**Product**
A floor-mounted six-axis handling robot for heavy parts. Its control cabinet is bought and stands apart.

**Who needs it, and why**
- Foundries, press shops and vehicle plants that move castings, axles and loaded pallets between machines.
- One robot should serve several machines around it.

**Targets**
- Payload: 280 kg at the tool face, gripper included.
- Reach: 3.1 m from the swing axis to the wrist centre.
- Swing: all round, 180° each way.
- Speed: at least 80°/s on the three main axes and 110°/s on the wrist axes.
- Repeatability: within ±0.2 mm.
- Reducer life: 5,000 hours of motion.
- Mass: at most 2,700 kg, for the customers' cranes.
- Height folded for transport: at most 2.5 m.

**Safety**
- Loaded links stay where they are when power fails.
- If the controller fails, a mechanical stop must end the swing at full load, reach and speed.

**Environment**
- Indoor halls with dust, oil mist and coolant splashes; the wrist is sealed to IP67.

**Must fit**
- Grippers to ISO 9409-1-200.
- Existing floor plates: eight M20 anchors, at ±321 by ±272 mm and ±272 by ±321 mm from the swing axis.
- 400 V three-phase supply to the cabinet.

**Volume and cost**
- 300 a year.
- Middle of the market: cost matters, but not ahead of payload and reach.

**Maker**
- An iron foundry with its own machine shop.
- It casts no wall over 60 mm.
- It hobs gears, but can't finish hardened teeth.

**Design reasoning**

## What 280 kg at 3.1 m asks of the joints

I set the shoulder 250 mm in front of the swing axis, the lower arm at 1,250 mm, and the wrist centre 1,590 mm along and 300 mm above the elbow. Stretched, that gives 250 + 1,250 + √(1,590² + 300²) = 3,118 mm.

I estimate 280 kg for the forearm with its motors and 130 kg for the wrist. With the payload, 690 kg hangs on the elbow. Level, the lower arm then holds 9.81 × (690 × 1.25 + about 170 kg·m for arm and rod) = 10.1 kN·m. About the elbow, load, wrist and forearm make about 8.7 kN·m.

## Where the elbow's drive sits

| Question | Chosen | Alternative | Why it loses |
|---|---|---|---|
| Elbow drive | Motor at the shoulder, with crank and rod | Motor and reducer on the elbow | Their 97 kg add 1.2 kN·m to the lower arm and the missing rod saves 0.6: 10.7 against 10.2 rated |
| Balance | Counterweight on the crank | A larger reducer there | It would save some 350 kg, but is a dear bought unit; iron is our trade |
| Wrist motors | Behind the elbow | At the wrist | 33 kg moved 1.3 m forward add 0.4 kN·m, and bring wires into the wet end |
| Swing motor | Beside a hollow reducer | On the axis | It blocks the cables' way through the middle |

Crank, rod, lower arm and forearm tail form a parallelogram, so the crank's motor carries the forearm's moment. The 430 kg counterweight, about 0.77 m behind the shoulder, takes off 3.2 kN·m, and the weight of crank and rod about 0.9. The crank then holds 4.6 kN·m instead of 7.8.

## Six drives

| Axis | Ratio | Holds, kN·m | Rated / peak, kN·m | Speed |
|---|---|---|---|---|
| Swing | 167 | none, upright axis | 4.0 / 9.8 | 85°/s |
| Lower arm | 257 | 10.1 | 10.2 / 22.5 | 90°/s |
| Crank | 257 | 4.6 | 5.5 / 12.3 | 90°/s |
| Roll | 200 | 0.8 | 1.96 / 3.7 | 125°/s |
| Bend | 201 | 0.8 | 1.96 / 3.9 | 125°/s |
| Twist | 128 | depends on the load's offset | 0.95 / 1.5 | 205°/s |

At the shoulder, speed sets the ratio: 90°/s is 15 rpm, and × 257 makes 3,855 rpm on a motor wound for 4,000. All reducers are bought cycloidal units with their own main bearings. The swing's bears 34 kN·m of tilting; the stretched robot makes about 19.

The rated torques of lower arm and crank are for a mean 10 rpm; at 15 rpm their reducers bear 9.0 and 4.9 kN·m. In an emergency stop a reducer passes five times its rating at 15 rpm. Sixteen M16 hold 16 × 121 kN × 0.15 × 0.115 m = 33 kN·m at the crank, against 24.5. Eighteen M20 hold 59 at the lower arm, against 45.

## The rod when the links nearly close

The controller keeps crank and lower arm 15° to 165° apart. At either limit the rod pulls 8.7 kN·m / (0.45 m × sin 15°) = 75 kN. I estimate 150 kN when the brakes close.

A straight rod would pass 116 mm from the shoulder axis at 165°, where the arm's back stands 103 mm high. That leaves 13 mm for half its depth, so the rod is bowed by 217 mm. Its section of 56 × 150 mm then bears 150 kN / 8,400 mm² + 150 kN × 217 mm / 210,000 mm³ = 173 MPa. Ductile iron of that thickness yields at 300.

The pull acts 150 mm beside the crank reducer's face: 75 kN × 0.15 m = 11.3 kN·m, over the 11.0 that its bearing may take. A stub shaft on the crank therefore runs in a spherical roller bearing in the lower arm. Elbow and rod eyes have paired taper rollers, each pair clamped by one M16 screw.

## A counterweight that can be cast

A solid block is beyond the foundry. I cast a shell with one stepped pocket in its inner face, and fill that with eleven steel plates, bedded in grout and held by three studs.

## All round, and then stopped

A fixed block would cost its own width of swing. Instead a lug on the head pushes a sliding dog on the base, which stops it at 182° each way. In a runaway the dog's screw ploughs through 100 mm of thin floor: (56 + 15) kN × 0.1 m = 7.1 kJ. The brake takes about 3.4 more. At 110°/s the loaded robot at full reach, with the tool stretched out too, would carry an estimated 11 kJ. The swing is therefore held to 85°/s, where it carries 6.6.

## Three drives through one forearm

Each wrist motor drives one of three nested shafts through 30 and 66 teeth. The outer tube drives roll. The middle one drives bend through bevels, and the inner rod drives twist through mitres and a spur pair. A bronze bush halfway keeps the 20 mm rod's critical speed near 4,000 rpm, twice what it runs at.

## Pieces and processes

At 300 a year, patterns and drilling jigs pay, and die-casting tools don't. Sand casting asks for draft, cores that can be held, and stock on every seat.

| Pieces | Material | Process |
|---|---|---|
| Head, post, lower arm, crank, rod, forearm, tail plates, wrist body, bend housing | Ductile iron | Sand cast, milled; bearing and reducer seats finished after |
| Base, counterweight, motor adapters, roll housing | Grey iron | Sand cast, milled or turned |
| Gear plate, wrist cover | Aluminium A356 | Sand cast, milled or turned |
| Pinions and spur wheels | 16MnCr5 | Hobbed, case hardened, honed outside |
| Centre gear | 42CrMo4, tempered | Hobbed; a quench would dish it |
| Pivot pins, collars, tubes, cross shafts | 42CrMo4 | Turned or sawn, ground |
| Twist rod, cartridges, spacers, caps, tool flange | C45 | Turned or sawn; running seats ground |
| Counterweight plates | S235 | Plasma cut |
| Stop dog | S355 | Laser cut, milled |
| Connector and index plates, thin covers | Steel or aluminium sheet | Laser cut |

Motors, reducers, bevel gears, bearings, seals, buffers and connectors are bought.

## Cables and grease

Six power and six encoder cables lie in a loose half coil in the base, with over a metre between clamps for the swing's twist. They rise through an 88 mm sleeve. The wrist motors' six run inside the lower arm and loop past the elbow, with at least 615 mm between clamps that stand 536 apart at most. Nothing electrical goes beyond the wrist motors behind the elbow. O-rings, shaft seals and gaskets close the grease rooms, which have screw plugs for filling.

## Order of assembly

1. Swing reducer and centre gear go into the head, and the head onto the base.
2. Lower arm and crank are hoisted together between the cheeks; both reducers push in from outside, then the motors.
3. The forearm hangs in its fork, and the rod follows.
4. The wrist, with its long shafts shimmed on the bench, slides in from the front; rear gears, gear plate and motors follow from behind.
5. Counterweight, harness and the base's covers come last.

For service, shoulder motors come off sideways with their input gears, and wrist motors rearward with their pinions. Each takes its brake along and would let its link drop, so safe service is missed until bolt-on locks for lower arm, crank and wrist are designed, with their seats and loads worked out, and delivered with the robot.

## Check against the brief

The model that follows doesn't yet have the changes asked for below and under service. The lower arm's margin, rod, swing and arm stops, locks, tool face, covers and wall thickness hold up its release.

- **Payload:** not shown yet. The lower arm has almost no rated margin when level: 10.13 kN·m of 10.16, on masses that I estimated. They must be worked out piece by piece, and the links lightened or the drive enlarged until the margin is real. Beyond about 0.35 m in front of the face, a full load takes the crank over its rated torque: (5.53 − 4.58) / 2.75 kN.
- **Reach:** met, 3,118 mm.
- **Swing:** met, ±180°.
- **Speed:** met as top speeds, 85°/s at the slowest main axis, the swing, and 125°/s at the slowest wrist axis. Lifting a full load stretched at 90°/s takes 10.1 kN·m × 1.57 rad/s = 16 kW, twice the motor's 7.5 kW, so at most for moments.
- **Repeatability:** to be tested.
- **Reducer life:** rated for 6,000 hours, but to be tested on real cycles. On average roll bears 1,470 N·m, a full load 0.25 m in front of the face, and twist 600, a full load 0.22 m off its axis.
- **Mass:** met, 2,380 kg.
- **Folded height:** met, about 2.2 m with the lower arm 47° back.
- **Power failure:** met. The lower arm's brake holds 72 N·m × 257 = 18.5 kN·m, against 10.1. The crank's holds as much, against 4.6, and the wrist's hold at least 26 N·m × 128 = 3.3, against 1.96 at most.
- **Runaway swing:** not surely met, even at 85°/s. Dog and brake together take 10.5 kJ, against about 11 at 110°/s with the tool stretched out. Dog and screws are renewed afterwards. So the cabinet is bought with a swing amplifier whose own limits a failed controller can't lift: they hold the swing to 85°/s and, past 180°, close its brake and cut its motor off, before the motor's peak push adds 26 kN × 0.1 m = 2.6 kJ. That leaves 11 kJ × (85/110)² = 6.6 kJ. The dog's own 7.1 kJ is too little above that estimate, and the brake needs time to close. So the dog must get a thicker floor or a longer channel, and the post be checked for its push, until it ends the swing alone with a margin; a full-load crash has to prove it, and long swings take longer.
- **IP67 wrist:** to be tested.
- **Dust, oil mist and splashes elsewhere:** open. Battery cover and connector plate have no gaskets in the model; both need one, and then a splash test.
- **Tool face and floor plate:** the floor plate's eight anchors are met. The tool face is one thread short: a gripper drilled for eleven screws gets ten, because the second locating hole takes one place. That hole must give way to an eleventh M12.
- **Supply:** the motors are wound for 400 V; the bought cabinet is still to be chosen.
- **Foundry limit:** missed in places. The head is 78 mm thick where web meets leg and 70 in the block that faces the index plate, the counterweight up to about 80 round its pocket's floor, and the forearm's rear lobes are 68. Chills and risers feed them, and the wrist body may keep a small void. Each wrist body is therefore checked by ultrasound, because the load hangs on it. Cores or thinner webs must bring all three down to 60 mm, with strength and balance worked out again.
- **Hardened teeth:** met by sending them out for honing.
- **Cost:** not costed. Castings, bought units and honing must be priced before release.

Two more weak spots remain. I estimate 300 MPa in the corner between rod eye and shank at 150 kN, which is the yield strength itself, so the rod needs a load test. Before that, the corner must be made deeper and rounder until it bears at most 200 MPa, a margin of 1.5 on yield, its fatigue under the pull of every cycle worked out, and the rod's clearance checked again, to the lower arm and to the forearm's tail, which passes close to that corner. The lower arm has no fitted end stop of its own against the head; a lip there has twelve tapped holes for stops that the user adds. Buffered end stops must be fitted there at the works, sized for a full load at 90°/s with the motor still pushing at its peak, and lip and arm checked for room and strength.

design.py (build123d, millimetres) builds the pieces and their assembly, and ends with product, the parts list, where each made piece names the folder of its shop programs. Its other words: bodies: what moves as one, the first standing still; joins: how the copies of a body hold; joints: a tree, each at 0 in the pose drawn; stops: copies that meet at the end of a range; loops: pins that close a linkage; couples: gears, screws, belts and cables; followers: pushed along until they touch; cables: drawn only; order: each copy with the way it comes from, and how far; show: about six seconds of the product at work; stands: false if it is held, hung or bolted down; mounted: what a wall, door or bench holds; pushed: stays until it is moved on; yearly: how many are made in a year; spec: the ratings, loads, sizes and flows of such a product; drives: what moves each axis; tools: tool points with their payload; tolerances: datums, sizes and fits that matter, by piece. Part 1 of 5:

FILE: design.py
"""Six-axis handling robot, 280 kg at 3.1 m, with a parallelogram elbow drive and a counterweight."""

import functools
import math
from collections import namedtuple

from build123d import *


# ---------------------------------------------------------------- links and pose
SHOULDER_X, SHOULDER_Z = 250, 880
ARM_L = 1250  # shoulder to elbow, and the rod from pin to pin
CRANK_L = 450  # shoulder to the lower rod pin, and elbow to the upper one
TUBE_Z = 300  # the forearm's tube above the elbow
FOREARM_L = 1590  # elbow to wrist centre, along the tube
FLANGE_L = 265  # wrist centre to tool face
TAIL_ANGLE = 6  # the tail rises by this behind the elbow
ARM_BACK = 47
FOREARM_DOWN = 21.8

# ---------------------------------------------------------------- screws, keys and fits
# Screws that carry a link's torque or weight are of class 12.9, tightened to 70% of yield: M8 28, M10 45, M12 65, M16 121 and M20 189 kN. Their joints grip with a friction of 0.15.
PITCH = {3: 0.5, 4: 0.7, 5: 0.8, 6: 1, 8: 1.25, 10: 1.5, 12: 1.75, 16: 2, 20: 2.5}
TAP_DRILL = {3: 2.5, 4: 3.3, 5: 4.2, 6: 5, 8: 6.8, 10: 8.5, 12: 10.2, 16: 14, 20: 17.5}
PORT_PITCH, TAPER_PLUG_L = {8: 1, 10: 1, 16: 1.5}, {8: 8, 10: 8, 16: 10}  # taper plugs DIN 906
CLEARANCE = {3: 3.4, 4: 4.5, 5: 5.5, 6: 6.6, 8: 9, 10: 11, 12: 13.5, 16: 17.5, 20: 22}
COUNTERBORE = {5: 10, 6: 11, 8: 15, 10: 18, 12: 20, 16: 26, 20: 33}
CAP_HEAD = {3: (5.5, 2.5), 4: (7, 3), 5: (8.5, 4), 6: (10, 5), 8: (13, 6), 10: (16, 8), 12: (18, 10), 16: (24, 14), 20: (30, 17)}  # ISO 4762: head, key
PRESS = 0.08  # a pressed shaft is this much over its bore: twice what either of them scatters
GRIPS = ((42, 0.012), (80, 0.02), (180, 0.03))  # up to each diameter, a shaft is this much over a bearing's bore (k5 to m5), and a housing under its outside (N6)
SLIP = 0.04  # a spigot or sliding shaft is this much under its bore
FLOAT, GLIDE = 0.02, 0.01  # each ball bearing has one tight ring; the other slides in its housing (H7) or on its shaft (h6) with this play
# A diamond pin only clocks a piece that a spigot or a round dowel locates: its head is relieved toward that, and begins under the joint's face.
DIAMOND_UNDER, DIAMOND_LAND, DIAMOND_ANGLE, DIAMOND_SUNK = 0.08, 0.25, 30, 1  # the head's undersize; its lands, as a share of the diameter; its flanks; its foot
LEAD_IN = 0.8  # chamfer on turned edges and on the mouths of seats
SEAL_LEAD, SEAL_LEAD_L = 2.75, 8  # the cone that opens a shaft seal's lip, ISO 6194
CORD, GROOVE_W, GROOVE_DEPTH = 2.5, 3.2, 2  # every O-ring is squeezed 20%, and fills 77% of its groove
GASKET_T, GASKET_GAP = 1, 0.8  # flat gaskets, free and squeezed
DRILL_POINT = math.tan(math.radians(31))  # of a 118 degree drill
TOOLING_D = 9  # holes by which a casting too large for the vise is screwed to the machine's table

X, Y, Z = Vector(1, 0, 0), Vector(0, 1, 0), Vector(0, 0, 1)
UP = (Align.CENTER, Align.CENTER, Align.MIN)
DOWN = (Align.CENTER, Align.CENTER, Align.MAX)
NEAR, FAR = -1, 1
SIDES = (NEAR, FAR)


def polar(r, angle):
    return r * math.cos(math.radians(angle)), r * math.sin(math.radians(angle))


def around(r, count, first=0):
    return [polar(r, first + 360 * k / count) for k in range(count)]


def corners(x, y):
    return [(x, y), (-x, y), (-x, -y), (x, -y)]


def level(z):
    """The plane at that height, facing up."""
    return Plane.XY.offset(z)


def under(z):
    """The plane at that height, facing down."""
    return Plane((0, 0, z), X, -Z)


def flank(y, facing, x=0, z=0):
    """The plane across Y through (x, y, z), facing the near or the far side."""
    return Plane((x, y, z), X, Y * facing)


def upright(points, facing):
    """Points (x, z) in the coordinates of a flank."""
    return [(x, -facing * z) for x, z in points]


def across(x, facing=1, z=0):
    """The plane across X through (x, 0, z), facing forward or back."""
    return Plane((x, 0, z), Y * facing, X * facing)


def outline(points, plane=Plane.XY):
    """A face through corners (u, v), or (u, v, radius) where they are rounded."""
    if sum(a[0] * b[1] - a[1] * b[0] for a, b in zip(points, points[1:] + points[:1])) < 0:
        points = points[::-1]
    spots, path = [Vector(*p[:2]) for p in points], []
    for k, point in enumerate(points):
        here = spots[k]
        if len(point) < 3:
            path.append([here])
            continue
        a, b = (spots[k - 1] - here).normalized(), (spots[(k + 1) % len(spots)] - here).normalized()
        half = math.radians(a.get_angle(b)) / 2
        reach = point[2] / math.tan(half)
        path.append([here + a * reach, here + (a + b).normalized() * (point[2] / math.sin(half) - point[2]), here + b * reach])
    edges = []
    for this, following in zip(path, path[1:] + path[:1]):
        if len(this) == 3:
            edges.append(Edge.make_three_point_arc(*this))
        if (following[0] - this[-1]).length > 1e-6:
            edges.append(Edge.make_line(this[-1], following[0]))
    return plane * Face(Wire(edges))


def side_view(points, y=0):
    """An outline in (x, z) at that y; it extrudes toward the near side."""
    return outline(points, Plane.XZ.offset(-y))


def broken(profile, size=LEAD_IN, beyond=0):
    """A turned profile (r, z), listed anticlockwise, with its square outer edges chamfered beyond a radius."""
    out = []
    for k, point in enumerate(profile):
        a, b = Vector(*profile[k - 1][:2]) - Vector(*point[:2]), Vector(*profile[(k + 1) % len(profile)][:2]) - Vector(*point[:2])
        if point[0] > beyond and len(point) == 2 and abs(a.dot(b)) < 1e-6 and b.cross(a).Z > 0 and min(a.length, b.length) > 2 * size + 0.2:
            out += [tuple(Vector(*point) + leg.normalized() * size)[:2] for leg in (a, b)]
        else:
            out.append(point)
    return out


def half_section(profile, plane=Plane.XY):
    """The face that revolves about the plane's normal into a profile (r, z)."""
    return outline(profile, Plane(plane.origin, plane.x_dir, -plane.y_dir))


def normal(plane):
    return Axis(plane.origin, plane.z_dir)


def rod_of(d, plane, z0, z1):
    """A cylinder on the plane's normal, from z0 to z1."""
    return Solid.make_cylinder(d / 2, abs(z1 - z0), plane.offset(min(z0, z1)))


# A set of like holes that go in against the plane's normal. sink: the counterbore's diameter and depth.
Holes = namedtuple("Holes", "plane points d depth kind through sink")


def clear(plane, points, screw, depth, sunk=0):
    return Holes(plane, points, CLEARANCE[screw], depth, "plain", True, (COUNTERBORE[screw], sunk) if sunk else None)


def plain(plane, points, d, depth, through=True, sink=None):
    return Holes(plane, points, d, depth, "plain", through, sink)


def tapped(plane, points, screw, depth, through=False):
    return Holes(plane, points, screw, depth, "tapped", through, None)


def reamed(plane, points, d, depth, through=False):
    return Holes(plane, points, d, depth, "reamed", through, None)


def interference(d):
    return next(grip for most, grip in GRIPS if d <= most)


def snug(d):
    """The bore that a bearing of that outside diameter is pressed into."""
    return d - interference(d)


def free(d):
    """The bore that a bearing of that outside diameter slides in."""
    return d + FLOAT


def tooling(plane, points, depth, sunk=0, d=TOOLING_D):
    """Holes by which a casting is screwed to the table; where its face is milled, the heads lie in drilled recesses."""
    return Holes(plane, points, d, depth, "tooling", True, (d + 9, sunk) if sunk else None)


def tooling_across(points, y0, y1, depth=None, sunk=0, d=TOOLING_D):
    """The same through (x, z), drilled from the near and from the far side."""
    return [tooling(flank(y, side), upright(points, side), depth or (y1 - y0) / 2, sunk, d) for y, side in zip((y0, y1), SIDES)]


def ports(plane, points, depth, d=10):
    """Holes into a grease room, tapped for taper plugs."""
    return Holes(plane, points, d, depth, "port", True, None)


def drilled_depth(holes):
    """How deep the drill's full diameter goes."""
    return holes.depth + (1 if holes.through else 2 * PITCH[holes.d] if holes.kind == "tapped" else 1 if holes.kind == "reamed" else 0)


def drills(*sets):
    """The room that sets of holes take."""
    tools = []
    for holes in sets:
        r, (wide, sunk), deep = holes.d / 2, holes.sink or (holes.d, 0), drilled_depth(holes)
        profile = [(0, 1), (wide / 2, 1)] + ([(wide / 2, -sunk), (r, -sunk - (DRILL_POINT * (wide / 2 - r) if holes.kind == "tooling" else 0))] if sunk else [])
        if holes.kind == "tapped" and not holes.through:
            profile += [(r, -holes.depth), (TAP_DRILL[holes.d] / 2, -holes.depth), (TAP_DRILL[holes.d] / 2, -deep), (0, -deep)]
        else:
            profile += [(r, -deep), (0, -deep)]
        tool = Solid.revolve(half_section(profile), 360, Axis.Z)
        tools += [holes.plane.location * Pos(*point) * tool for point in holes.points]
    return tools


def heads(holes, lift=0):
    """Where the screws of a set of holes bear."""
    return [holes.plane.location * Pos(*point, lift - (holes.sink[1] if holes.sink else 0)) for point in holes.points]


# A stepped seat that goes in against the plane's normal: (diameter, depth to its shoulder), widest first. Unless it is blind, the last step runs out.
# led: the inner steps that a piece enters, which have a lead-in as the mouth has.
Seat = namedtuple("Seat", "plane steps blind led", defaults=(False, ()))


def seats(*sets, stock=0):
    """The room that seats take; the mouth of each has a lead-in. With stock, they are as cored."""
    tools = []
    for plane, steps, blind, led in sets:
        steps = [(d - 2 * stock, depth - (stock if blind or k < len(steps) else 0)) for k, (d, depth) in enumerate(steps, 1)]
        steps, r = [step for step in steps if step[1] > 0], steps[0][0] / 2
        if not steps:
            continue
        profile, top = [(0, 0.5), (steps[0][0] / 2, 0.5)] if stock else [(0, 0.5), (r + LEAD_IN + 0.5, 0.5), (r, -LEAD_IN)], None
        for k, (d, depth) in enumerate(steps):
            if top:
                profile += [(d / 2 + LEAD_IN, -top), (d / 2, -top - LEAD_IN)] if k in led and not stock else [(d / 2, -top)]
            profile.append((d / 2, -depth))
            top = depth
        tools.append(Solid.revolve(half_section(profile + [(0, -top)], plane), 360, normal(plane)))
    return tools


# A groove in a face, for the O-ring of that bore.
Groove = namedtuple("Groove", "plane bore")


def grooves(*sets):
    """The room that grooves take."""
    rims = [((bore + CORD - GROOVE_W) / 2, (bore + CORD + GROOVE_W) / 2, plane) for plane, bore in sets]
    return [Solid.revolve(half_section([(r0, -GROOVE_DEPTH), (r1, -GROOVE_DEPTH), (r1, 0.5), (r0, 0.5)], plane), 360, normal(plane)) for r0, r1, plane in rims]


def oval(plane, u0, u1, v0, v1, powers, middle=None, waist=0):
    """A section u0 to u1 by v0 to v1, widest at v = middle. Powers, above and below: 2 an ellipse, 4 nearly square.
    Below the middle it draws in to a keel by the share `waist`."""
    middle, points = (v0 + v1) / 2 if middle is None else middle, []
    for k in range(32):
        c, s = polar(1, k * 360 / 32)
        high, n = (v1 - middle, powers[0]) if s > 0 else (middle - v0, powers[1])
        swell = (abs(c) ** n + abs(s) ** n) ** (-1 / n)
        t = min(max(-1.6 * s * swell - 0.08, 0), 1)
        points.append(plane.from_local_coords(((u0 + u1) / 2 + (u1 - u0) / 2 * c * swell * (1 - waist * t * t * (3 - 2 * t)), middle + high * s * swell)))
    return Face(Wire([Edge.make_spline(points, periodic=True, parameters=list(range(33)))]))


def eased(rows, count):
    """Rows at even steps of their first number, on curves that pass through the given ones and never overshoot."""
    rates = [[(v - u) / (b[0] - a[0]) for u, v in zip(a, b)] for a, b in zip(rows, rows[1:])]
    slopes = [rates[0], *([2 * p * q / (p + q) if p * q > 0 else 0 for p, q in zip(a, b)] for a, b in zip(rates, rates[1:])), rates[-1]]
    out = []
    for i in range(count):
        s = rows[0][0] + (rows[-1][0] - rows[0][0]) * i / (count - 1)
        k = max(j for j in range(len(rows) - 1) if rows[j][0] <= s)
        h = rows[k + 1][0] - rows[k][0]
        t = (s - rows[k][0]) / h
        out.append([(1 + 2 * t) * (1 - t) ** 2 * a + t * (1 - t) ** 2 * h * p + t * t * (3 - 2 * t) * b + t * t * (t - 1) * h * q for a, b, p, q in zip(rows[k], rows[k + 1], slopes[k], slopes[k + 1])])
    return out


def slab(points, y0, y1, edge=0):
    """A side view drawn out from y0 to y1, with the edges of both flanks rounded."""
    solid = Solid.extrude(side_view(points, y0), Y * (y1 - y0))
    return solid.fillet(edge, [e for face in solid.faces().filter_by(Axis.Y) for e in face.edges()]) if edge else solid


def block(x0, x1, y0, y1, z0, z1, edge=0):
    solid = Solid.make_box(x1 - x0, abs(y1 - y0), z1 - z0, Plane((x0, min(y0, y1), z0)))
    return solid.fillet(edge, solid.edges()) if edge else solid


# ---------------------------------------------------------------- base
DRAFT = 1.5
FOOT_T, FOOT_X, FOOT_Y, FOOT_RING_R = 45, 354, 363, 338
FOOT_HALF = [(FOOT_X, -48, 20), (318, -104, 60), (FOOT_X, -250, 40), (FOOT_X, -FOOT_Y, 24), (262, -FOOT_Y, 40), (120, -292), (-112, -292), (-190, -FOOT_Y, 40), (-FOOT_X, -FOOT_Y, 24), (-FOOT_X, -215, 40), (-320, -100)]
STEP_R, STEP_Z, NECK_R, NECK_TOP = 308, 52, 246, 195
BASE_ROOM_R, BASE_ROOF_Z = 220, 140
SWING_SEAT_Z, SWING_CARRIER_D, SWING_CARRIER_SCREWS = 175, 400, around(170, 16, 11.25)
SLEEVE_D, SLEEVE_BORE, SLEEVE_SEAT_D = 100, 88, 102
BOX_X, BOX_Y, BOX_TOP, BOX_WALL = -525, 122, 153, 18
ANCHOR_A, ANCHOR_B, INNER_A, INNER_B = 321, 272, 280, 243
POST_SCREWS, POST_DOWELS = ([(x, side * 78) for x in xs for side in SIDES] for xs in ((-488, -424), (-456,)))
POST_BOSS_Z, DOWEL_D, DOWEL_L = 122, 16, 40  # the bosses under the box's roof; the dowels of post and counterweight
POST_PIN_SHANK_D, POST_PIN_L = DOWEL_D + 0.03, 32  # the diamond pin at the post's far side has an r6 shank, and lies between two blind holes
PLATE_Z, PLATE_SCREWS = 78, corners(104, 56) + [(0, 56), (0, -56)]  # connector plate
BASE_SEAT = Seat(level(NECK_TOP), [(SWING_CARRIER_D, NECK_TOP - SWING_SEAT_Z), (SLEEVE_SEAT_D, NECK_TOP - BASE_ROOF_Z + 1)])
SLEEVE_MOUTH = Seat(under(BASE_ROOF_Z), [(SLEEVE_SEAT_D, SWING_SEAT_Z - BASE_ROOF_Z + 1)])
ANCHOR_HOLES = clear(level(FOOT_T), corners(ANCHOR_A, ANCHOR_B) + corners(ANCHOR_B, ANCHOR_A), 20, FOOT_T)
CARRIER_HOLES = clear(under(BASE_ROOF_Z), SWING_CARRIER_SCREWS, 16, SWING_SEAT_Z - BASE_ROOF_Z)
POST_HOLES = plain(under(POST_BOSS_Z), POST_SCREWS, CLEARANCE[16], BOX_TOP - POST_BOSS_Z, sink=(30, 3))
# The swing's grease goes in at the neck's far side and comes up under the reducer
SWING_INLET, SWING_INLET_R = ports(flank(NECK_R - 1, FAR, 0, (BASE_ROOF_Z + SWING_SEAT_Z) / 2), [(0, 0)], 14, 16), 129
SWING_INLET_WAYS = [plain(SWING_INLET.plane, [(0, 0)], 14.5, NECK_R + 8 - SWING_INLET_R, through=False), plain(level(SWING_SEAT_Z), [(0, SWING_INLET_R)], 12, SWING_SEAT_Z - SWING_INLET.plane.origin.Z, through=False)]
BASE_TOOLING = tooling(under(0), corners(222, 313), FOOT_T, 10)
POST_CABLE_WAY = (-478, -30)
SPARE_ANCHOR_HOLES = plain(level(FOOT_T), corners(INNER_A, INNER_B) + corners(INNER_B, INNER_A), 22, FOOT_T, sink=(36, 12))
STEP_SPOTS = plain(level(STEP_Z), corners(98, 276), 40, 5, through=False)
BOX_CABLE_HOLE = plain(level(BOX_TOP), [POST_CABLE_WAY], 50, BOX_WALL)
BASE_CLAMP_X, BASE_CLAMP_SCREWS = -340, [(0, 66), (0, -66)]  # screwed from above, so that the harness is renewed where the robot stands
BASE_CLAMP_AT = under(BOX_TOP - BOX_WALL).shift_origin((BASE_CLAMP_X, 0, BOX_TOP - BOX_WALL))
BASE_CLAMP_HOLES = clear(Plane((BASE_CLAMP_X, 0, BOX_TOP)), BASE_CLAMP_SCREWS, 6, BOX_WALL)
EARTH_HOLE = tapped(under(BOX_TOP - BOX_WALL), [(-470, -36)], 6, 12)
BASE_HOLES = [ANCHOR_HOLES, CARRIER_HOLES, POST_HOLES, BASE_TOOLING, SPARE_ANCHOR_HOLES, STEP_SPOTS, BOX_CABLE_HOLE, EARTH_HOLE, BASE_CLAMP_HOLES, SWING_INLET, *SWING_INLET_WAYS,
              reamed(level(BOX_TOP), POST_DOWELS, DOWEL_D, DOWEL_L / 2),
              reamed(level(FOOT_T), [(331, 28), (331, -28)], 16, FOOT_T, through=True),
              tapped(across(BOX_X, -1, PLATE_Z), PLATE_SCREWS, 6, 12)]


@functools.cache
def base_skin():
    with BuildPart() as skin:
        with BuildSketch():
            add(outline([(p[0], -p[1], *p[2:]) for p in FOOT_HALF] + FOOT_HALF[::-1]))
            Circle(FOOT_RING_R)
        extrude(amount=FOOT_T, dir=Z, taper=DRAFT)
        revolve(half_section([(0, 20), (STEP_R + 1, 20), (STEP_R, STEP_Z, 4), (NECK_R + 2, STEP_Z, 16), (NECK_R - 2, NECK_TOP, 4), (0, NECK_TOP)]), Axis.Z)
        extrude(outline([(BOX_X - 10, -BOX_Y), (-150, -BOX_Y), (-150, BOX_Y), (BOX_X - 10, BOX_Y)]), BOX_TOP, taper=DRAFT)
    return skin.part


@functools.cache
def base_room():
    """The hollow under the reducer, and the cable tunnel to the connector plate.."""
    wide = BOX_Y - BOX_WALL - 8
    with BuildPart() as room:
        revolve(half_section([(0, -5), (BASE_ROOM_R, -5), (BASE_ROOM_R, BASE_ROOF_Z, 12), (0, BASE_ROOF_Z)]), Axis.Z)
        add(block(BOX_X + BOX_WALL, -150, -wide, wide, -20, BOX_TOP - BOX_WALL, 5))
        add(block(BOX_X - 40, BOX_X + 40, -wide + 6, wide - 6, PLATE_Z - 47, PLATE_Z + 47, 8))
        add(block(BOX_X - 40, BOX_X, -BOX_Y - 20, BOX_Y + 20, -5, BOX_TOP + 20))
    return room.part


def base_casting(stock=0):
    with BuildPart() as base:
        add(base_skin())
        add(base_room(), mode=Mode.SUBTRACT)
        add([block(BOX_X + BOX_WALL - 2, x + 56, y - side * 22, y + side * 30, POST_BOSS_Z, BOX_TOP - 8, 4) for (x, y), side in zip(POST_DOWELS, SIDES)])
        add(seats(BASE_SEAT, stock=stock), mode=Mode.SUBTRACT)
    return base.part


def make_base():
    with BuildPart() as base:
        add(base_casting())
        add(drills(*BASE_HOLES) + seats(SLEEVE_MOUTH), mode=Mode.SUBTRACT)
    return base.part


# The post on the connector box holds the encoder board and the battery.
POST_TOP, POST_STEP_Z, POST_STEP_X, POST_FRONT, POST_Y, POST_BACK = 374, 266, -394, -428, 118, -520
POST_SIDE = [(POST_BACK, BOX_TOP), (POST_STEP_X, BOX_TOP), (POST_STEP_X, POST_STEP_Z, 8), (POST_FRONT, POST_STEP_Z + 6, 8), (POST_FRONT, POST_TOP, 8), (-482, POST_TOP, 10), (-494, 346, 10), (POST_BACK, 336, 6)]
POST_LEDGE, POST_LEDGE_T = [(-432, 274, 3), (-408, 258, 6), (POST_STEP_X - 1, 270, 3), (POST_STEP_X - 1, 284, 2), (-408, 274, 6), (-432, 290, 2)], 14
POST_FLOOR, POST_INNER_X, POST_WINDOW_Y, POST_ROOF = 177, -444, 92, 318
COVER_Z, COVER_SCREWS = 248, corners(105, 70)  # battery cover
BOARD_Z, BOARD_Y, BOARD_SCREWS = 250, -30, corners(45, 40)
BATTERY_Y, BATTERY_SCREWS = 58, [(0, 45), (0, -45)]
INDEX_SCREWS = [(-463, -92), (-445, -72)]
# The swing's end stop: the skirt's lug pushes a dog along the post to the end of its slot, 2 degrees past half a turn each way. There it holds the drive's peak, 26 kN.
# Each end of the slot runs on as a channel with a thin floor. In an overrun a screw's shoulder ploughs through that floor with 56 kN, and the dog rubs on the box with 15 more:
DOG_Y, DOG_Z, DOG_T, DOG_TRAVEL, DOG_CHANNEL_L, DOG_FLOOR_T, DOG_TONGUE_W, DOG_PLAY = 30, 232, 15.88, 124, 100, 2.5, 48, 0.3
DOG_SCREW_D, DOG_SCREW_L, DOG_SCREW_SUNK, DOG_SCREW_PITCH = 25, 30, 13.5, 40
DOG_SEATS = plain(Plane((POST_STEP_X, DOG_Y, DOG_Z), Y, X), [(side * DOG_SCREW_PITCH / 2, 0) for side in SIDES], DOG_SCREW_D, DOG_SCREW_SUNK, through=False)
DOG_HOLES = tapped(DOG_SEATS.plane.offset(-DOG_SCREW_SUNK), DOG_SEATS.points, 20, POST_STEP_X - DOG_SCREW_SUNK - POST_INNER_X, through=True)
POST_INSIDE = across(POST_INNER_X, -1, BOARD_Z)
POST_CABLE_HOLE = plain(under(BOX_TOP), [(POST_CABLE_WAY[0], -POST_CABLE_WAY[1])], BOX_CABLE_HOLE.d, POST_FLOOR - BOX_TOP)
POST_DOWELS_BELOW = [(x, -y) for x, y in POST_DOWELS]
POST_OWN_HOLES = [POST_CABLE_HOLE, DOG_SEATS, DOG_HOLES, tapped(under(BOX_TOP), POST_SCREWS[:2], 16, POST_FLOOR - BOX_TOP, through=True), tapped(under(BOX_TOP), POST_SCREWS[2:], 16, 28),
                  reamed(under(BOX_TOP), POST_DOWELS_BELOW[:1], free(DOWEL_D), POST_FLOOR - BOX_TOP, through=True),
                  reamed(under(BOX_TOP), POST_DOWELS_BELOW[1:], free(DOWEL_D), POST_PIN_L - DOWEL_L / 2 + 1),
                  tapped(across(POST_BACK, -1, COVER_Z), COVER_SCREWS, 5, 10),
                  tapped(POST_INSIDE, [(u - BOARD_Y, v) for u, v in BOARD_SCREWS], 3, 8),
                  tapped(POST_INSIDE, [(u - BATTERY_Y, v) for u, v in BATTERY_SCREWS], 4, 9),
                  tapped(level(POST_TOP), INDEX_SCREWS, 10, 18)]


def post_casting():
    with BuildPart() as post:
        add(slab(POST_SIDE, -POST_Y, POST_Y))
        add([slab(POST_LEDGE, side * (POST_Y - POST_LEDGE_T), side * (POST_Y + 4)) for side in SIDES])
        add(block(POST_BACK - 20, POST_INNER_X, -POST_WINDOW_Y, POST_WINDOW_Y, POST_FLOOR, POST_ROOF, 5), mode=Mode.SUBTRACT)
    return post.part


def make_post():
    with BuildPart() as post:
        add(post_casting())
        add(drills(*POST_OWN_HOLES), mode=Mode.SUBTRACT)
    return post.part


# ---------------------------------------------------------------- turning head
HEAD_SEAT_Z, COLLAR_R, SWING_SPIGOT_D, SWING_CASE_SCREWS = 265, 262, 430, around(232, 24, 7.5)
SKIRT_R, SKIRT_Z0, SKIRT_Z1, SKIRT_HOLE_R = 353, 287, 320, 331
# The skirt's front is raised, and carries the lug for the swing's end stop.
STOP_LUG_Z, STOP_LUG_T, SKIRT_RAISED_ANGLE, STOP_LUG_HALF = 348, 25, 55, [(330, 72), (352, 29, 30), (412, 18, 12)]
SKIRT_HOLE_ANGLES, RAISED_HOLE_ANGLES = [67.5 + 15 * k for k in range(16) if k != 6], [15 * k - 22.5 for k in range(4)]
DECK_R, DECK_Z, GEAR_ROOF_Z = 240, 395, 352
SWING_MODULE, SWING_PINION_TEETH, SWING_GEAR_TEETH, SWING_MOTOR_ANGLE = 3, 26, 140, 249
SWING_MOTOR_AT = polar(SWING_MODULE * (SWING_PINION_TEETH + SWING_GEAR_TEETH) / 2, SWING_MOTOR_ANGLE)
PEDESTAL_R, PEDESTAL_Z, PEDESTAL_T, PEDESTAL_W, PAD_W, LAND_W, LAND_T = 58, 525, 26, 180, 184, 160, 2
MAIN_PILOT_D, MAIN_MOTOR_SCREWS = 114.3, around(100, 4, 45)  # 180 flange of a servo motor
CHEEK_R, FAR_COLLAR_R, CHEEK_IN, CHEEK_OUT, LEG_IN = 218, 230, 165, 280, 236
CHEEK_RECESS_D, SHOULDER_CASE_D, SHOULDER_SEAT_Y, SHOULDER_SCREWS = 396, 328, 240, around(175, 24, 7.5)
ARM_CASE_D, ARM_CASE_SCREWS = 390, around(207.5, 32)  # the lower arm's larger reducer, in the far cheek; its M12 hold 65 kN m
LIP_R, LIP_Y, LIP_T, LIP_HOLE_R = 257, 236, 34, 236
LEG_ROWS = [(300, -300, 304, 304, 2), (345, -294, 296, 297, 2), (420, -290, 296, 300, 2.1), (520, -270, 328, 312, 2.4), (640, -230, 384, 326, 3), (760, -190, 440, 336, 3.6), (880, -150, 462, 340, 4)]  # z, back, front, half width, fullness
LEG_WALL = 36
LEG_SIDE = [(88, 310), (520, 310), (520, 870), (150, 870), (150, 740), (282, 660, 34), (180, 505, 60), (88, 432, 30)]
LEG_RIM = [(168, 496, 3), (178, 482, 3), (392, 706), (330, 730), (282, 660, 34), (180, 505, 20)]  # a flat rib along each leg's slanted edge
FRONT_WALL_TOP = 655
# A web behind each leg carries its cheek's torque down to the deck
HEAD_WEB_Y0, HEAD_WEB_Y1, HEAD_WEB_FRONT = 170, 206, [(205, 380), (214, 420), (265, 520), (342, 640), (400, 750), (250, 850), (38, 850)]
HEAD_WEB_BACKS = {NEAR: [(28, 380)], FAR: [(-110, 480, 40), (-110, 380)]}
HEAD_WINDOW = [(108, 440, 24), (176, 440, 24), (226, 560, 40), (226, 626, 36), (108, 626, 36)]
REAR_ARM = [(-215, 325), (-296, 325), (-312, 414, 30), (-462, 424, 40), (-582, 590, 60), (-580, 672, 10), (-476, 700, 10), (-474, 815, 10), (-388, 815, 10), (-380, 640, 60), (-215, 410, 30)]
REAR_ARM_POCKET = [(-350, 440, 14), (-452, 446, 20), (-558, 598, 30), (-558, 652, 10), (-412, 652, 10), (-300, 480, 14)]
REAR_ARM_Y0, REAR_ARM_Y1 = 50, 150
# The crank's lower end stop: its flange meets a buffer 1 degree past the controller's limit, and is stopped before it reaches the swing motor.
BUFFER_D, BUFFER_T, BUFFER_STUD, BUFFER_STUD_L = 50, 20, 10, 20
CRANK_STOP_AT, CRANK_STOP_LEAN, CRANK_STOP_D, CRANK_STOP_L = (-254, -110, 436), 11, 56, 80
HEAD_BUFFER_HOLE = tapped(Plane(Pos(CRANK_STOP_AT) * Rot(0, -CRANK_STOP_LEAN, 0)), [(0, 0)], BUFFER_STUD, BUFFER_STUD_L + 4)
PEDESTAL = Plane((*SWING_MOTOR_AT, PEDESTAL_Z))
CHEEKS = {side: flank(side * CHEEK_OUT, side, SHOULDER_X, SHOULDER_Z) for side in SIDES}
CHEEK_SEATS = {NEAR: Seat(CHEEKS[NEAR], [(CHEEK_RECESS_D, CHEEK_OUT - SHOULDER_SEAT_Y), (SHOULDER_CASE_D, CHEEK_OUT - CHEEK_IN + 1)], led=[1]),
               FAR: Seat(CHEEKS[FAR], [(ARM_CASE_D, 70), (ARM_CASE_D - 6, CHEEK_OUT - CHEEK_IN + 1)])}
SWING_CASE_SEAT = Seat(under(HEAD_SEAT_Z), [(SWING_SPIGOT_D, 40)])
SLEEVE_SEAL_Z = DECK_Z - 5
CENTRE_GEAR_SEAT = Seat(under(GEAR_ROOF_Z), [(free(176), 19), (168, 22), (120, SLEEVE_SEAL_Z - GEAR_ROOF_Z), (110, DECK_Z - GEAR_ROOF_Z + 1)], led=[2])  # bearing 150 x 176 x 13, which has 2 to slide in; seal 100 x 120 x 12
PEDESTAL_SEAT = Seat(PEDESTAL, [(MAIN_PILOT_D, 5), (94, 64), (free(90), 117), (86, 122)], led=[2])  # bearing 6210, greased for life, which guides the pinion before its teeth meet
LIP_FACE = flank(-LIP_Y, NEAR, SHOULDER_X, SHOULDER_Z)
DECK_PORTS = ports(level(DECK_Z), [(-140, 10), (130, -100)], DECK_Z - GEAR_ROOF_Z)  # the outlets for the swing's grease
DECK_CLAMP_SCREWS, PEDESTAL_GROOVE = [(100, 0), (-100, 0)], Groove(PEDESTAL, 122)
HEAD_TOOLING_Z = tooling(level(SKIRT_Z1), [polar(SKIRT_HOLE_R, a) for a in (90, 105, 135, 180, 195, 225)], SKIRT_Z1 - SKIRT_Z0)
LIP_LUG = polar(274, 80.5)
HEAD_TOOLING_Y = [tooling(LIP_FACE, [LIP_LUG, polar(LIP_HOLE_R + 8, 143)], LIP_T), tooling(flank(REAR_ARM_Y0, NEAR), [(-430, 770)], 30),
                  tooling(flank(REAR_ARM_Y1, FAR), upright([(-530, 630), (-420, 470)], FAR), 24)]
HEAD_HOLES = [HEAD_TOOLING_Z, *HEAD_TOOLING_Y, HEAD_BUFFER_HOLE,
              tapped(under(HEAD_SEAT_Z), SWING_CASE_SCREWS, 12, 28),
              tapped(level(SKIRT_Z1), [polar(SKIRT_HOLE_R, a) for a in SKIRT_HOLE_ANGLES], 16, SKIRT_Z1 - SKIRT_Z0, through=True),
              tapped(level(STOP_LUG_Z), [polar(SKIRT_HOLE_R, a) for a in RAISED_HOLE_ANGLES], 16, 28),
              tapped(PEDESTAL, MAIN_MOTOR_SCREWS, 12, 24),
              DECK_PORTS, tapped(level(DECK_Z), DECK_CLAMP_SCREWS, 10, 20),
              tapped(LIP_FACE, [polar(LIP_HOLE_R, 151 - 15 * k) for k in range(12)], 20, LIP_T, through=True),
              tapped(CHEEKS[NEAR].offset(SHOULDER_SEAT_Y - CHEEK_OUT), SHOULDER_SCREWS, 12, 28), tapped(CHEEKS[FAR], ARM_CASE_SCREWS, 12, 30)]


@functools.cache
def head_casting(stock=0):
    rows = eased(LEG_ROWS, 13)
    with BuildPart(mode=Mode.PRIVATE) as hollow:
        loft([oval(level(z), back + LEG_WALL, front - LEG_WALL, LEG_WALL - half, half - LEG_WALL, (n, n)) for z, back, front, half, n in rows])
        add(block(-400, 600, -LEG_IN + 4, LEG_IN - 4, DECK_Z - 30, 900), mode=Mode.INTERSECT)
    with BuildPart(mode=Mode.PRIVATE) as legs:
        loft([oval(level(z), back, front, -half, half, (n, n)) for z, back, front, half, n in rows])
        add(slab(LEG_SIDE, -CHEEK_OUT + 4, CHEEK_OUT - 4), mode=Mode.INTERSECT)
        add(hollow.part, mode=Mode.SUBTRACT)
        add(block(0, 600, -CHEEK_IN - 6, CHEEK_IN + 6, FRONT_WALL_TOP, 1000, 30), mode=Mode.SUBTRACT)
    with BuildPart(mode=Mode.PRIVATE) as raised:
        revolve(half_section([(280, SKIRT_Z0 + 10), (SKIRT_R - 1, SKIRT_Z0 + 10), (SKIRT_R - 1, STOP_LUG_Z), (280, STOP_LUG_Z)], Plane.XY.rotated((0, 0, -SKIRT_RAISED_ANGLE / 2))), Axis.Z, SKIRT_RAISED_ANGLE)
        extrude(outline([(x, -y, *rest) for x, y, *rest in STOP_LUG_HALF] + STOP_LUG_HALF[::-1], level(STOP_LUG_Z)), -STOP_LUG_T)
    with BuildPart() as head:
        revolve(half_section([(0, HEAD_SEAT_Z), (COLLAR_R, HEAD_SEAT_Z), (COLLAR_R, SKIRT_Z0, 6), (SKIRT_R, SKIRT_Z0, 3), (SKIRT_R, SKIRT_Z1, 5), (DECK_R, SKIRT_Z1, 8), (DECK_R, DECK_Z, 16), (0, DECK_Z)]), Axis.Z)
        add(legs.part)
        fillet(head.edges().filter_by(GeomType.BSPLINE).filter_by_position(Axis.Z, SKIRT_Z1 - 0.01, SKIRT_Z1 + 0.01).sort_by(SortBy.LENGTH)[-1], 14)
        for side in SIDES:
            revolve(half_section([(0, CHEEK_IN - CHEEK_OUT), (CHEEK_R, CHEEK_IN - CHEEK_OUT, 6), (CHEEK_R, 0, 5), (0, 0)], CHEEKS[side]), normal(CHEEKS[side]))
            with BuildSketch(Plane.XZ.offset(-side * HEAD_WEB_Y0)):
                add(outline(HEAD_WEB_FRONT + HEAD_WEB_BACKS[side]))
                add(outline(HEAD_WINDOW), mode=Mode.SUBTRACT)
            extrude(amount=HEAD_WEB_Y1 - HEAD_WEB_Y0, dir=Y * side)
            add(slab(LEG_RIM, side * (HEAD_WEB_Y1 - 4), side * (CHEEK_OUT - 6)))
        revolve(half_section([(CHEEK_R - 10, -62), (FAR_COLLAR_R, -62, 6), (FAR_COLLAR_R, 0, 8), (CHEEK_R - 10, 0)], CHEEKS[FAR]), normal(CHEEKS[FAR]))
        # the lip for the range stops that a user may add, with its lug
        with BuildSketch(LIP_FACE):
            Circle(LIP_R)
            add(outline([(0, 0), polar(400, -24), polar(600, 30), polar(600, 110), polar(400, 160)]), mode=Mode.INTERSECT)
            add(outline([(20, 230), (84, 220), (86, 292, 5), (22, 292, 5)]))
            Circle(CHEEK_R - 20, mode=Mode.SUBTRACT)
        extrude(amount=-LIP_T)
        add(block(SHOULDER_X - 20, SHOULDER_X + 20, -CHEEK_OUT - 4, 2 - LIP_Y, SHOULDER_Z + 205, SHOULDER_Z + CHEEK_R + 3, 2))  # the pad for the crank's zero mark
        add(raised.part)
        # the swing motor's pedestal, with a gusset under each corner
        add(rod_of(2 * PEDESTAL_R, PEDESTAL, SKIRT_Z0 + 5 - PEDESTAL_Z, -5))
        with BuildSketch(PEDESTAL.offset(-LAND_T)):
            RectangleRounded(PEDESTAL_W, PEDESTAL_W, 22)
        extrude(amount=LAND_T - PEDESTAL_T)
        with BuildSketch(PEDESTAL):
            RectangleRounded(LAND_W, LAND_W, 9)
        extrude(amount=-LAND_T)
        for angle in (45, 135, 225, 315):
            extrude(outline([(45, -10), (45, -150), (56, -150), (114, -PEDESTAL_T), (114, -10)], Plane(PEDESTAL.origin, (*polar(1, angle), 0), (*polar(1, angle - 90), 0))), 13, both=True)
        # the block that faces the index plate at the swing's zero, and the arm to which the user's hoses are tied, clear of the crank
        add(block(-268, -160, -150, -80, SKIRT_Z1 - 12, 415, 8))
        add(slab(REAR_ARM, REAR_ARM_Y0, REAR_ARM_Y1))
        add(slab(REAR_ARM_POCKET, REAR_ARM_Y0 - 1, REAR_ARM_Y1 - 24), mode=Mode.SUBTRACT)
        add([block(x0, x1, REAR_ARM_Y0 + 30, REAR_ARM_Y1 + 20, z0, z1, 8) for x0, x1, z0, z1 in ((-458, -404, 674, 797), (-284, -244, 346, 424))], mode=Mode.SUBTRACT)
        add(rod_of(CRANK_STOP_D, HEAD_BUFFER_HOLE.plane, -CRANK_STOP_L, 0))  # the boss under the crank's buffer
        # the room for centre gear and pinion
        add(rod_of(SWING_SPIGOT_D + 8, Plane.XY, HEAD_SEAT_Z + 39, GEAR_ROOF_Z), mode=Mode.SUBTRACT)
        add(rod_of(94, PEDESTAL, 307 - PEDESTAL_Z, -121), mode=Mode.SUBTRACT)
        add(seats(SWING_CASE_SEAT, CENTRE_GEAR_SEAT, PEDESTAL_SEAT, *CHEEK_SEATS.values(), stock=stock), mode=Mode.SUBTRACT)
    return head.part


def make_head():
    with BuildPart() as head:
        add(head_casting())
        add(drills(*HEAD_HOLES) + grooves(PEDESTAL_GROOVE), mode=Mode.SUBTRACT)
    return head.part


# ---------------------------------------------------------------- lower arm: x toward the elbow, its bowed front at -z
ARM_Y, FORK_Y, ELBOW_R, ELBOW_SHAFT_D = 114, 72, 81, 80
HUB_Y, HUB_SEAT_Y, OUTPUT_D, OUTPUT_SCREWS = 155, 150, 282, around(115, 16, 11.25)  # the hubs on the shoulder reducers
ARM_OUTPUT_SCREWS = around(115, 18, 10)  # M20: they hold 59 kN m, against 45 in an emergency stop
ARM_HUB_R, NEAR_PLATE_Y, SUPPORT_BOSS_Y = 200, 74, 66
ARM_SIDE = [(-112, -112, 104), (230, -150, 600), (520, -159, 900), (1040, -157, 400), (ARM_L + 79, -60, 70), (ARM_L + 79, 96, 68), (1225, 72, 60), (1150, 18, 100), (410, 12, 260), (100, 116, 160), (-112, 112, 104)]
ARM_ROOM = [(100, -118), (520, -132), (850, -132, 20), (850, -10, 20), (400, -10, 200), (100, 100)]
ARM_GAP = [(-300, -300), (112, -300), (128, -90, 60), (150, 300), (-300, 300)]
FORK_GAP = [(700, -200), (884, -140, 50), (884, 60), (1400, 200), (1400, -200)]
ARM_FLARE = [(10, 100), (50, 128), (85, 165), (ARM_Y - 3, ARM_HUB_R - 8)]  # y, radius
ARM_WALL, ARM_CABLE_WAY, GROMMET_D = 20, (790, -70), 64
ELBOW_CAP_SCREWS = around(68, 4, 45)
ARM_HUB_SEAT = Seat(flank(HUB_Y, FAR), [(OUTPUT_D, HUB_Y - HUB_SEAT_Y), (130, HUB_Y - ARM_Y + 8)])
# The two reducers locate lower arm and crank. The bearing between them, 70 x 125 x 38, only carries radial load: its outer ring slides, with 3 to spare.
SUPPORT_SEAT = Seat(flank(-ARM_Y, NEAR), [(free(125), 42), (114, ARM_Y - SUPPORT_BOSS_Y + 1)])
ELBOW_SEATS = {side: Seat(flank(side * ARM_Y, side, ARM_L), [(ELBOW_SHAFT_D, ARM_Y - FORK_Y + 1)]) for side in SIDES}
# Two buffers on the arm's back meet the tail's bosses 2 degrees past the controller's limit, before the parallelogram flattens.
ARM_BUFFER_HOLES = tapped(level(19), [(812, side * 77) for side in SIDES], BUFFER_STUD, BUFFER_STUD_L + 4)
STOP_PAD_Y = 134
ARM_CLAMP_AT, ARM_CLAMP_SCREWS = flank(ARM_Y, FAR, 930, ARM_CABLE_WAY[1]), [(22, 0), (-22, 0)]
ARM_TOOLING = tooling_across([(590, -30), (700, -26), (900, -16), (960, -16)], -ARM_Y, ARM_Y, ARM_Y - FORK_Y)
ARM_HOLES = [*ARM_TOOLING, ARM_BUFFER_HOLES, tapped(ARM_CLAMP_AT, ARM_CLAMP_SCREWS, 6, 12), tapped(flank(HUB_SEAT_Y, FAR), ARM_OUTPUT_SCREWS, 20, HUB_SEAT_Y - ARM_Y + 11, through=True),
             tapped(flank(-STOP_PAD_Y, NEAR), [(x, z) for x in (300, 318, 336) for z in (-42, -16)], 6, 12),
             *(tapped(ELBOW_SEATS[side].plane, ELBOW_CAP_SCREWS, 6, 14) for side in SIDES)]

@functools.cache
def lower_arm_casting(stock=0):
    with BuildPart() as arm:
        add(slab(ARM_SIDE, -ARM_Y, ARM_Y, 9))
        add(rod_of(2 * ELBOW_R, flank(0, FAR, ARM_L), -ARM_Y, ARM_Y))
        add([rod_of(BUFFER_D + 2, Plane(place), -10, 0) for place in heads(ARM_BUFFER_HOLES)])
        # the far hub flares out of the arm's front
        loft([side_view([(-w, -w, w - 2), (0.4 * w, -w, w), (420, -136, 8), (420, -8, 8), (0.4 * w, w, w), (-w, w, w - 2)], y) for y, w in ARM_FLARE])
        revolve(half_section([(0, ARM_Y - 6), (ARM_HUB_R, ARM_Y - 6, 5), (ARM_HUB_R, HUB_Y, 5), (0, HUB_Y)], flank(0, FAR)), Axis.Y)
        add(slab(ARM_GAP, -NEAR_PLATE_Y, ARM_Y - 6), mode=Mode.SUBTRACT)
        add(slab(ARM_ROOM, -NEAR_PLATE_Y - 14, ARM_Y - ARM_WALL, 8), mode=Mode.SUBTRACT)
        add(slab(FORK_GAP, -FORK_Y, FORK_Y), mode=Mode.SUBTRACT)
        # the far hub's inner face is dished, round a boss for the reducer's screws
        revolve(half_section([(0, ARM_Y - 11), (OUTPUT_D / 2 - 3, ARM_Y - 11, 3), (OUTPUT_D / 2, ARM_Y - 5), (0, ARM_Y - 5)], flank(0, FAR)), Axis.Y)
        revolve(half_section([(160, ARM_Y - 5), (168, ARM_Y - 16, 4), (ARM_HUB_R - 18, ARM_Y - 16, 4), (ARM_HUB_R - 8, ARM_Y - 5)], flank(0, FAR)), Axis.Y)
        add(rod_of(170, flank(0, NEAR), SUPPORT_BOSS_Y, NEAR_PLATE_Y + 2))
        add(rod_of(GROMMET_D, flank(0, FAR, *ARM_CABLE_WAY), 80, ARM_Y + 1), mode=Mode.SUBTRACT)  # the harness leaves here
        # pad and block for the range stop that a user may add
        add(block(280, 350, -STOP_PAD_Y, -100, -62, 6, 4))
        add(block(270, 330, -STOP_PAD_Y - 14, -100, -128, -72, 6))
        add(seats(ARM_HUB_SEAT, SUPPORT_SEAT, *ELBOW_SEATS.values(), stock=stock), mode=Mode.SUBTRACT)
    return arm.part


def make_lower_arm():
    with BuildPart() as arm:
        add(lower_arm_casting())
        add(drills(*ARM_HOLES), mode=Mode.SUBTRACT)
    return arm.part


# ---------------------------------------------------------------- crank and counterweight: the rod pin lies at -x
CRANK_IN, CRANK_WEB_Y, CRANK_HUB_R = 118, 140, 186
FORK_IN, FORK_OUT, PIN_BOSS_R, COLLAR_D = 52, 120, 62, 65
PIN_CAP_SCREWS = around(42, 3, 0)
WEIGHT_X, WEIGHT_FLANGE_T = -605, 48
WEIGHT_SCREWS, WEIGHT_DOWELS = [(y, z) for y in (-266, -176) for z in (-224, -290)], [(-221, -224), (-221, -290)]
CRANK_WEB = [(-120, -120), (-120, 120), (-310, 18, 100), (-400, 30), (-440, -70), (-570, -150), (-570, -290), (-400, -262, 60), (-280, -256, 60)]
CRANK_RIB = [(-170, -34), (-446, -58, 90), (WEIGHT_X, -165), (WEIGHT_X, -192), (-560, -192), (-520, -140, 30), (-436, -86, 70), (-170, -62)]
CRANK_RIB_PLAN = [(-170, -CRANK_IN - 2), (-170, -150), (-466, -160, 60), (-535, -300, 30), (WEIGHT_X, -300), (WEIGHT_X, -FORK_IN - 6), (-380, -FORK_IN - 6), (-380, -CRANK_IN - 2)]
CRANK_SPOKE = [(-392, 27), (-310, 16, 100), (-140, 107), (-130, 87), (-308, -6, 60), (-392, 4)]  # a raised edge from the fork to the hub
CRANK_PANELS = [[(-376, -100, 8), (-364, -146, 8), (-278, -126, 8), (-292, -88, 8)], [(-420, -100, 8), (-506, -150, 20), (-500, -250, 8), (-458, -246, 8), (-416, -184, 30)]]  # sunk, with a rib between them
CRANK_RELIEF, CRANK_PANEL_DEPTH = 10, 5
# The rod pulls 130 beside the web: a box behind the web leads that from the fork round the lower arm's root into the hub.
CRANK_BOX = [(-382, -48, 10), (-332, -10, 30), (-286, -10, 30), (-146, -104, 60), (-60, -132, 100), (44, -128, 10), (58, -168, 10), (0, -184, 150), (-180, -186, 200), (-382, -128, 20)]
CRANK_BOX_PLAN = [(-390, -CRANK_WEB_Y + 5), (70, -CRANK_WEB_Y + 5), (70, -104), (-236, FORK_IN + 24, 100), (-390, FORK_IN + 24)]
CRANK_BOX_ROOM = [(-356, -64, 8), (-322, -36, 10), (-292, -36, 10), (-152, -128, 40), (-96, -146, 5), (-96, -162, 5), (-180, -162, 150), (-356, -110, 8)]
CRANK_CHEEK = [(-CRANK_L, 50), (-300, 0, 10), (-300, -144, 10), (-400, -120, 30), (-CRANK_L - 30, -46)]
CRANK_HUB_SEAT = Seat(flank(-HUB_Y, NEAR), [(OUTPUT_D, HUB_Y - HUB_SEAT_Y), (130, 17), (80, HUB_Y - CRANK_IN + 1)])
SUPPORT_SCREWS = around(52, 6, 30)
CRANK_PIN_SEATS = {side: Seat(flank(side * FORK_OUT, side, -CRANK_L), [(COLLAR_D, FORK_OUT - FORK_IN + 1)]) for side in SIDES}
WEIGHT_HOLES = clear(across(WEIGHT_X + WEIGHT_FLANGE_T), WEIGHT_SCREWS, 20, WEIGHT_FLANGE_T, sunk=2)  # the heads bear on bare spot faces
CRANK_TOOLING = tooling(flank(-CRANK_WEB_Y, NEAR), [(-240, 10), (-250, -115), (-320, -190), (-520, -250)], CRANK_WEB_Y - CRANK_IN)
CRANK_HOLES = [WEIGHT_HOLES, CRANK_TOOLING,
               reamed(across(WEIGHT_X, -1), [(-y, z) for y, z in WEIGHT_DOWELS], DOWEL_D, 22),
              tapped(flank(-CRANK_WEB_Y - CRANK_RELIEF, NEAR), [(-376, 13), (-350, 10)], 8, 14), tapped(flank(-CRANK_WEB_Y, NEAR), [(-380, -36)], 8, 14),
               tapped(flank(-HUB_SEAT_Y, NEAR), OUTPUT_SCREWS, 16, HUB_SEAT_Y - CRANK_IN, through=True),
               tapped(flank(17 - HUB_Y, NEAR), SUPPORT_SCREWS, 10, HUB_Y - 17 - CRANK_IN, through=True),
               *(tapped(flank(side * FORK_OUT, side, -CRANK_L), PIN_CAP_SCREWS, 6, 14) for side in SIDES)]


@functools.cache
def crank_casting(stock=0):
    with BuildPart(mode=Mode.PRIVATE) as rib:
        add(slab(CRANK_RIB, -310, -40))
        extrude(outline(CRANK_RIB_PLAN, level(-250)), 250, mode=Mode.INTERSECT)
    with BuildPart(mode=Mode.PRIVATE) as box:
        add(slab(CRANK_BOX, -CRANK_WEB_Y, FORK_OUT))
        extrude(outline(CRANK_BOX_PLAN, level(-250)), 250, mode=Mode.INTERSECT)
        add(slab(CRANK_BOX_ROOM, -CRANK_IN, FORK_OUT), mode=Mode.SUBTRACT)
    with BuildPart() as crank:
        revolve(half_section([(0, CRANK_IN), (CRANK_HUB_R, CRANK_IN, 5), (CRANK_HUB_R, HUB_Y, 5), (0, HUB_Y)], flank(0, NEAR)), Axis.Y)
        add(slab(CRANK_WEB, -CRANK_WEB_Y, -CRANK_IN))
        add([rib.part, box.part])
        add(slab(CRANK_SPOKE, -CRANK_WEB_Y - CRANK_RELIEF, -CRANK_WEB_Y + 1))
        add([slab(panel, -CRANK_WEB_Y - 1, CRANK_PANEL_DEPTH - CRANK_WEB_Y) for panel in CRANK_PANELS], mode=Mode.SUBTRACT)
        add(block(WEIGHT_X, WEIGHT_X + WEIGHT_FLANGE_T, -300, -FORK_IN - 6, -325, -170))
        # the fork for the rod
        for side in SIDES:
            add(rod_of(2 * PIN_BOSS_R, flank(0, side, -CRANK_L), FORK_IN, FORK_OUT))
            add(slab(CRANK_CHEEK, side * (FORK_IN + 4), side * (FORK_IN + 38)))
        add(rod_of(2 * PIN_BOSS_R + 2, flank(0, NEAR, -CRANK_L), FORK_OUT, 320), mode=Mode.SUBTRACT)
        add(seats(CRANK_HUB_SEAT, *CRANK_PIN_SEATS.values(), stock=stock), mode=Mode.SUBTRACT)
    return crank.part


def make_crank():
    with BuildPart() as crank:
        add(crank_casting())
        add(drills(*CRANK_HOLES), mode=Mode.SUBTRACT)
    return crank.part


WEIGHT_IN, WEIGHT_FRONT, WEIGHT_EDGE = -126, WEIGHT_X - 3, 24
# z; the front's outer edge; the outer face's rear edge (x, y); the back's outer edge (x, y); the back
WEIGHT_ROWS = [(-336, -540, (-700, -532), (-848, -350), -880), (-15, -586, (-716, -578), (-885, -366), -935), (113, -470, (-716, -566), (-890, -360), -935), (338, -402, (-735, -452), (-862, -280), -890)]
WEIGHT_SEAT = (-304, -140, -312, -176)  # y0, y1, z0, z1 of the milled pad
WEIGHT_PAD_AT = Plane((-640, -96, 112), X, (0.26, 0, 0.966))  # the buffer that meets the lower arm 2 degrees past the controller's limit
# The foundry casts no wall over 60, so one stout core, under twice as long as thick, makes a stepped pocket in the hidden inner face. Eleven steel plates give the mass back:
# they are bedded in epoxy grout, which also fills the gap round them, and drawn down on three studs when that has set.
WEIGHT_FLOOR, WEIGHT_DRAFT, WEIGHT_GROUT, WEIGHT_PLATE_T = flank(-506, FAR), 1.5, 4, 31.75
Tier = namedtuple("Tier", "layers corners")  # the layers that it takes, counted from the pocket's floor, and its step's outline (x, z)
SMALL_TIER = Tier(range(0, 3), [(-671, -276, 16), (-671, 88, 40), (-704, 158, 16), (-738, 96, 60), (-747, -15, 200), (-707, -276, 16)])
MIDDLE_TIER = Tier(range(3, 5), [(-668, -296, 24), (-668, 288, 24), (-738, 288, 24), (-810, 113, 200), (-812, -15, 200), (-768, -296, 24)])
LARGE_TIER = Tier(range(5, 11), [(-665, -302, 24), (-665, 296, 24), (-796, 296, 16), (-856, 113, 200), (-854, -15, 200), (-818, -302, 24)])
WEIGHT_STUDS, WEIGHT_STUD_D, WEIGHT_STUD_L, WEIGHT_STUD_SUNK = [(-700, v) for v in (-30, 45, 120)], 20, 400, 30
WEIGHT_PLATE_HOLES = clear(level(WEIGHT_PLATE_T), WEIGHT_STUDS, WEIGHT_STUD_D, WEIGHT_PLATE_T)
WEIGHT_TOOLING_AT = [(-200, -258), (-242, -258), (-204, -190), (-238, -190)]
WEIGHT_TOOLING = [tooling(across(WEIGHT_X), WEIGHT_TOOLING_AT, 64, 8), tooling(across(-900, -1), [(-y, z) for y, z in WEIGHT_TOOLING_AT], 80)]
WEIGHT_OWN_HOLES = [*WEIGHT_TOOLING, tapped(WEIGHT_FLOOR, WEIGHT_STUDS, WEIGHT_STUD_D, WEIGHT_STUD_SUNK + 2), tapped(across(WEIGHT_X), WEIGHT_SCREWS, 20, 38), reamed(across(WEIGHT_X), WEIGHT_DOWELS, free(DOWEL_D), 22),
                    tapped(level(WEIGHT_ROWS[-1][0]), [(x, y) for x in (-648, -760) for y in (-185, -320)], 16, 24), tapped(WEIGHT_PAD_AT, [(0, 0)], BUFFER_STUD, BUFFER_STUD_L + 4)]


def weight_plan(z, inset=0, rise=0):
    """The counterweight's plan at that height, drawn in by inset."""
    low, high = [(a, b) for a, b in zip(WEIGHT_ROWS, WEIGHT_ROWS[1:]) if a[0] <= z][-1]
    t = (z - low[0]) / (high[0] - low[0])
    front, outer_x, outer_y, back_x, back_y, rear = (a + t * (b - a) for a, b in zip((low[1], *low[2], *low[3], low[4]), (high[1], *high[2], *high[3], high[4])))
    spots = [Vector(WEIGHT_FRONT, WEIGHT_IN), Vector(rear, WEIGHT_IN), Vector(back_x, back_y), Vector(outer_x, outer_y), Vector(WEIGHT_FRONT, front)]
    points = []
    for k, (spot, radius) in enumerate(zip(spots, (28, 32, 120, 60, 32))):
        a, b = (spots[k - 1] - spot).normalized(), (spots[(k + 1) % len(spots)] - spot).normalized()
        inner = spot + (a + b).normalized() * (inset / math.sin(math.radians(a.get_angle(b)) / 2))
        points.append((inner.X, inner.Y, max(radius - inset, 4)))
    return outline(points, level(z + rise))


@functools.cache
def counterweight_casting():
    low, high = WEIGHT_ROWS[0][0], WEIGHT_ROWS[-1][0]
    edge = [(WEIGHT_EDGE * (1 - c), WEIGHT_EDGE * (1 - s)) for c, s in (polar(1, a) for a in (0, 30, 60, 90))]
    with BuildPart(mode=Mode.PRIVATE) as pocket:
        for tier in (SMALL_TIER, MIDDLE_TIER, LARGE_TIER):
            floor = WEIGHT_FLOOR.origin.Y + max(tier.layers[0] * WEIGHT_PLATE_T - 2 * WEIGHT_GROUT, 0)
            step = extrude(side_view(tier.corners, floor), WEIGHT_IN + 1 - floor if tier is LARGE_TIER else len(tier.layers) * WEIGHT_PLATE_T + 5, dir=Y, taper=-WEIGHT_DRAFT, mode=Mode.PRIVATE)
            add(step.solid().fillet(3, step.edges().group_by(Axis.Y)[0]))
    with BuildPart() as weight:
        loft([weight_plan(low, inset, rise) for rise, inset in edge] + [weight_plan(row[0]) for row in WEIGHT_ROWS[1:-1]] + [weight_plan(high, inset, -rise) for rise, inset in edge[::-1]], ruled=True)
        add(block(WEIGHT_FRONT - 10, WEIGHT_X, *WEIGHT_SEAT))
        add(slab([(-659, 117.1, 5), (-612, 104.5, 5), (-612, 30, 5), (-659, 30, 5)], WEIGHT_IN - 20, -70))
        add(pocket.part, mode=Mode.SUBTRACT)
    return weight.part


def make_counterweight():
    with BuildPart() as weight:
        add(counterweight_casting())
        add(drills(*WEIGHT_OWN_HOLES), mode=Mode.SUBTRACT)
    return weight.part


def weight_plate_face(tier):
    return Face(outline([(x, -z, radius) for x, z, radius in tier.corners]).outer_wire().offset_2d(-WEIGHT_GROUT))


def make_small_weight_plate():
    return plate_of(weight_plate_face(SMALL_TIER), WEIGHT_PLATE_T, WEIGHT_PLATE_HOLES)


def make_middle_weight_plate():
    return plate_of(weight_plate_face(MIDDLE_TIER), WEIGHT_PLATE_T, WEIGHT_PLATE_HOLES)


def make_large_weight_plate():
    return plate_of(weight_plate_face(LARGE_TIER), WEIGHT_PLATE_T, WEIGHT_PLATE_HOLES)


# ---------------------------------------------------------------- link rod: x from the lower pin to the upper, bowed toward +z
ROD_T, EYE_R, EYE_Y, EYE_BORE = 56, 62, FORK_IN - 3, 90
ROD_OUTER = [(48, -30), (44, 92, 120), (-110, 226, 260), (-290, 292, 500)]  # from a pin, outward along the rod
ROD_INNER = [(-100, 0, 60), (-165, 60, 100), (-380, 142, 500)]
LIFT_HOLES = {side: Seat(flank(side * ROD_T / 2, side, 1000, 131), [(45, ROD_T + 0.5)]) for side in SIDES}
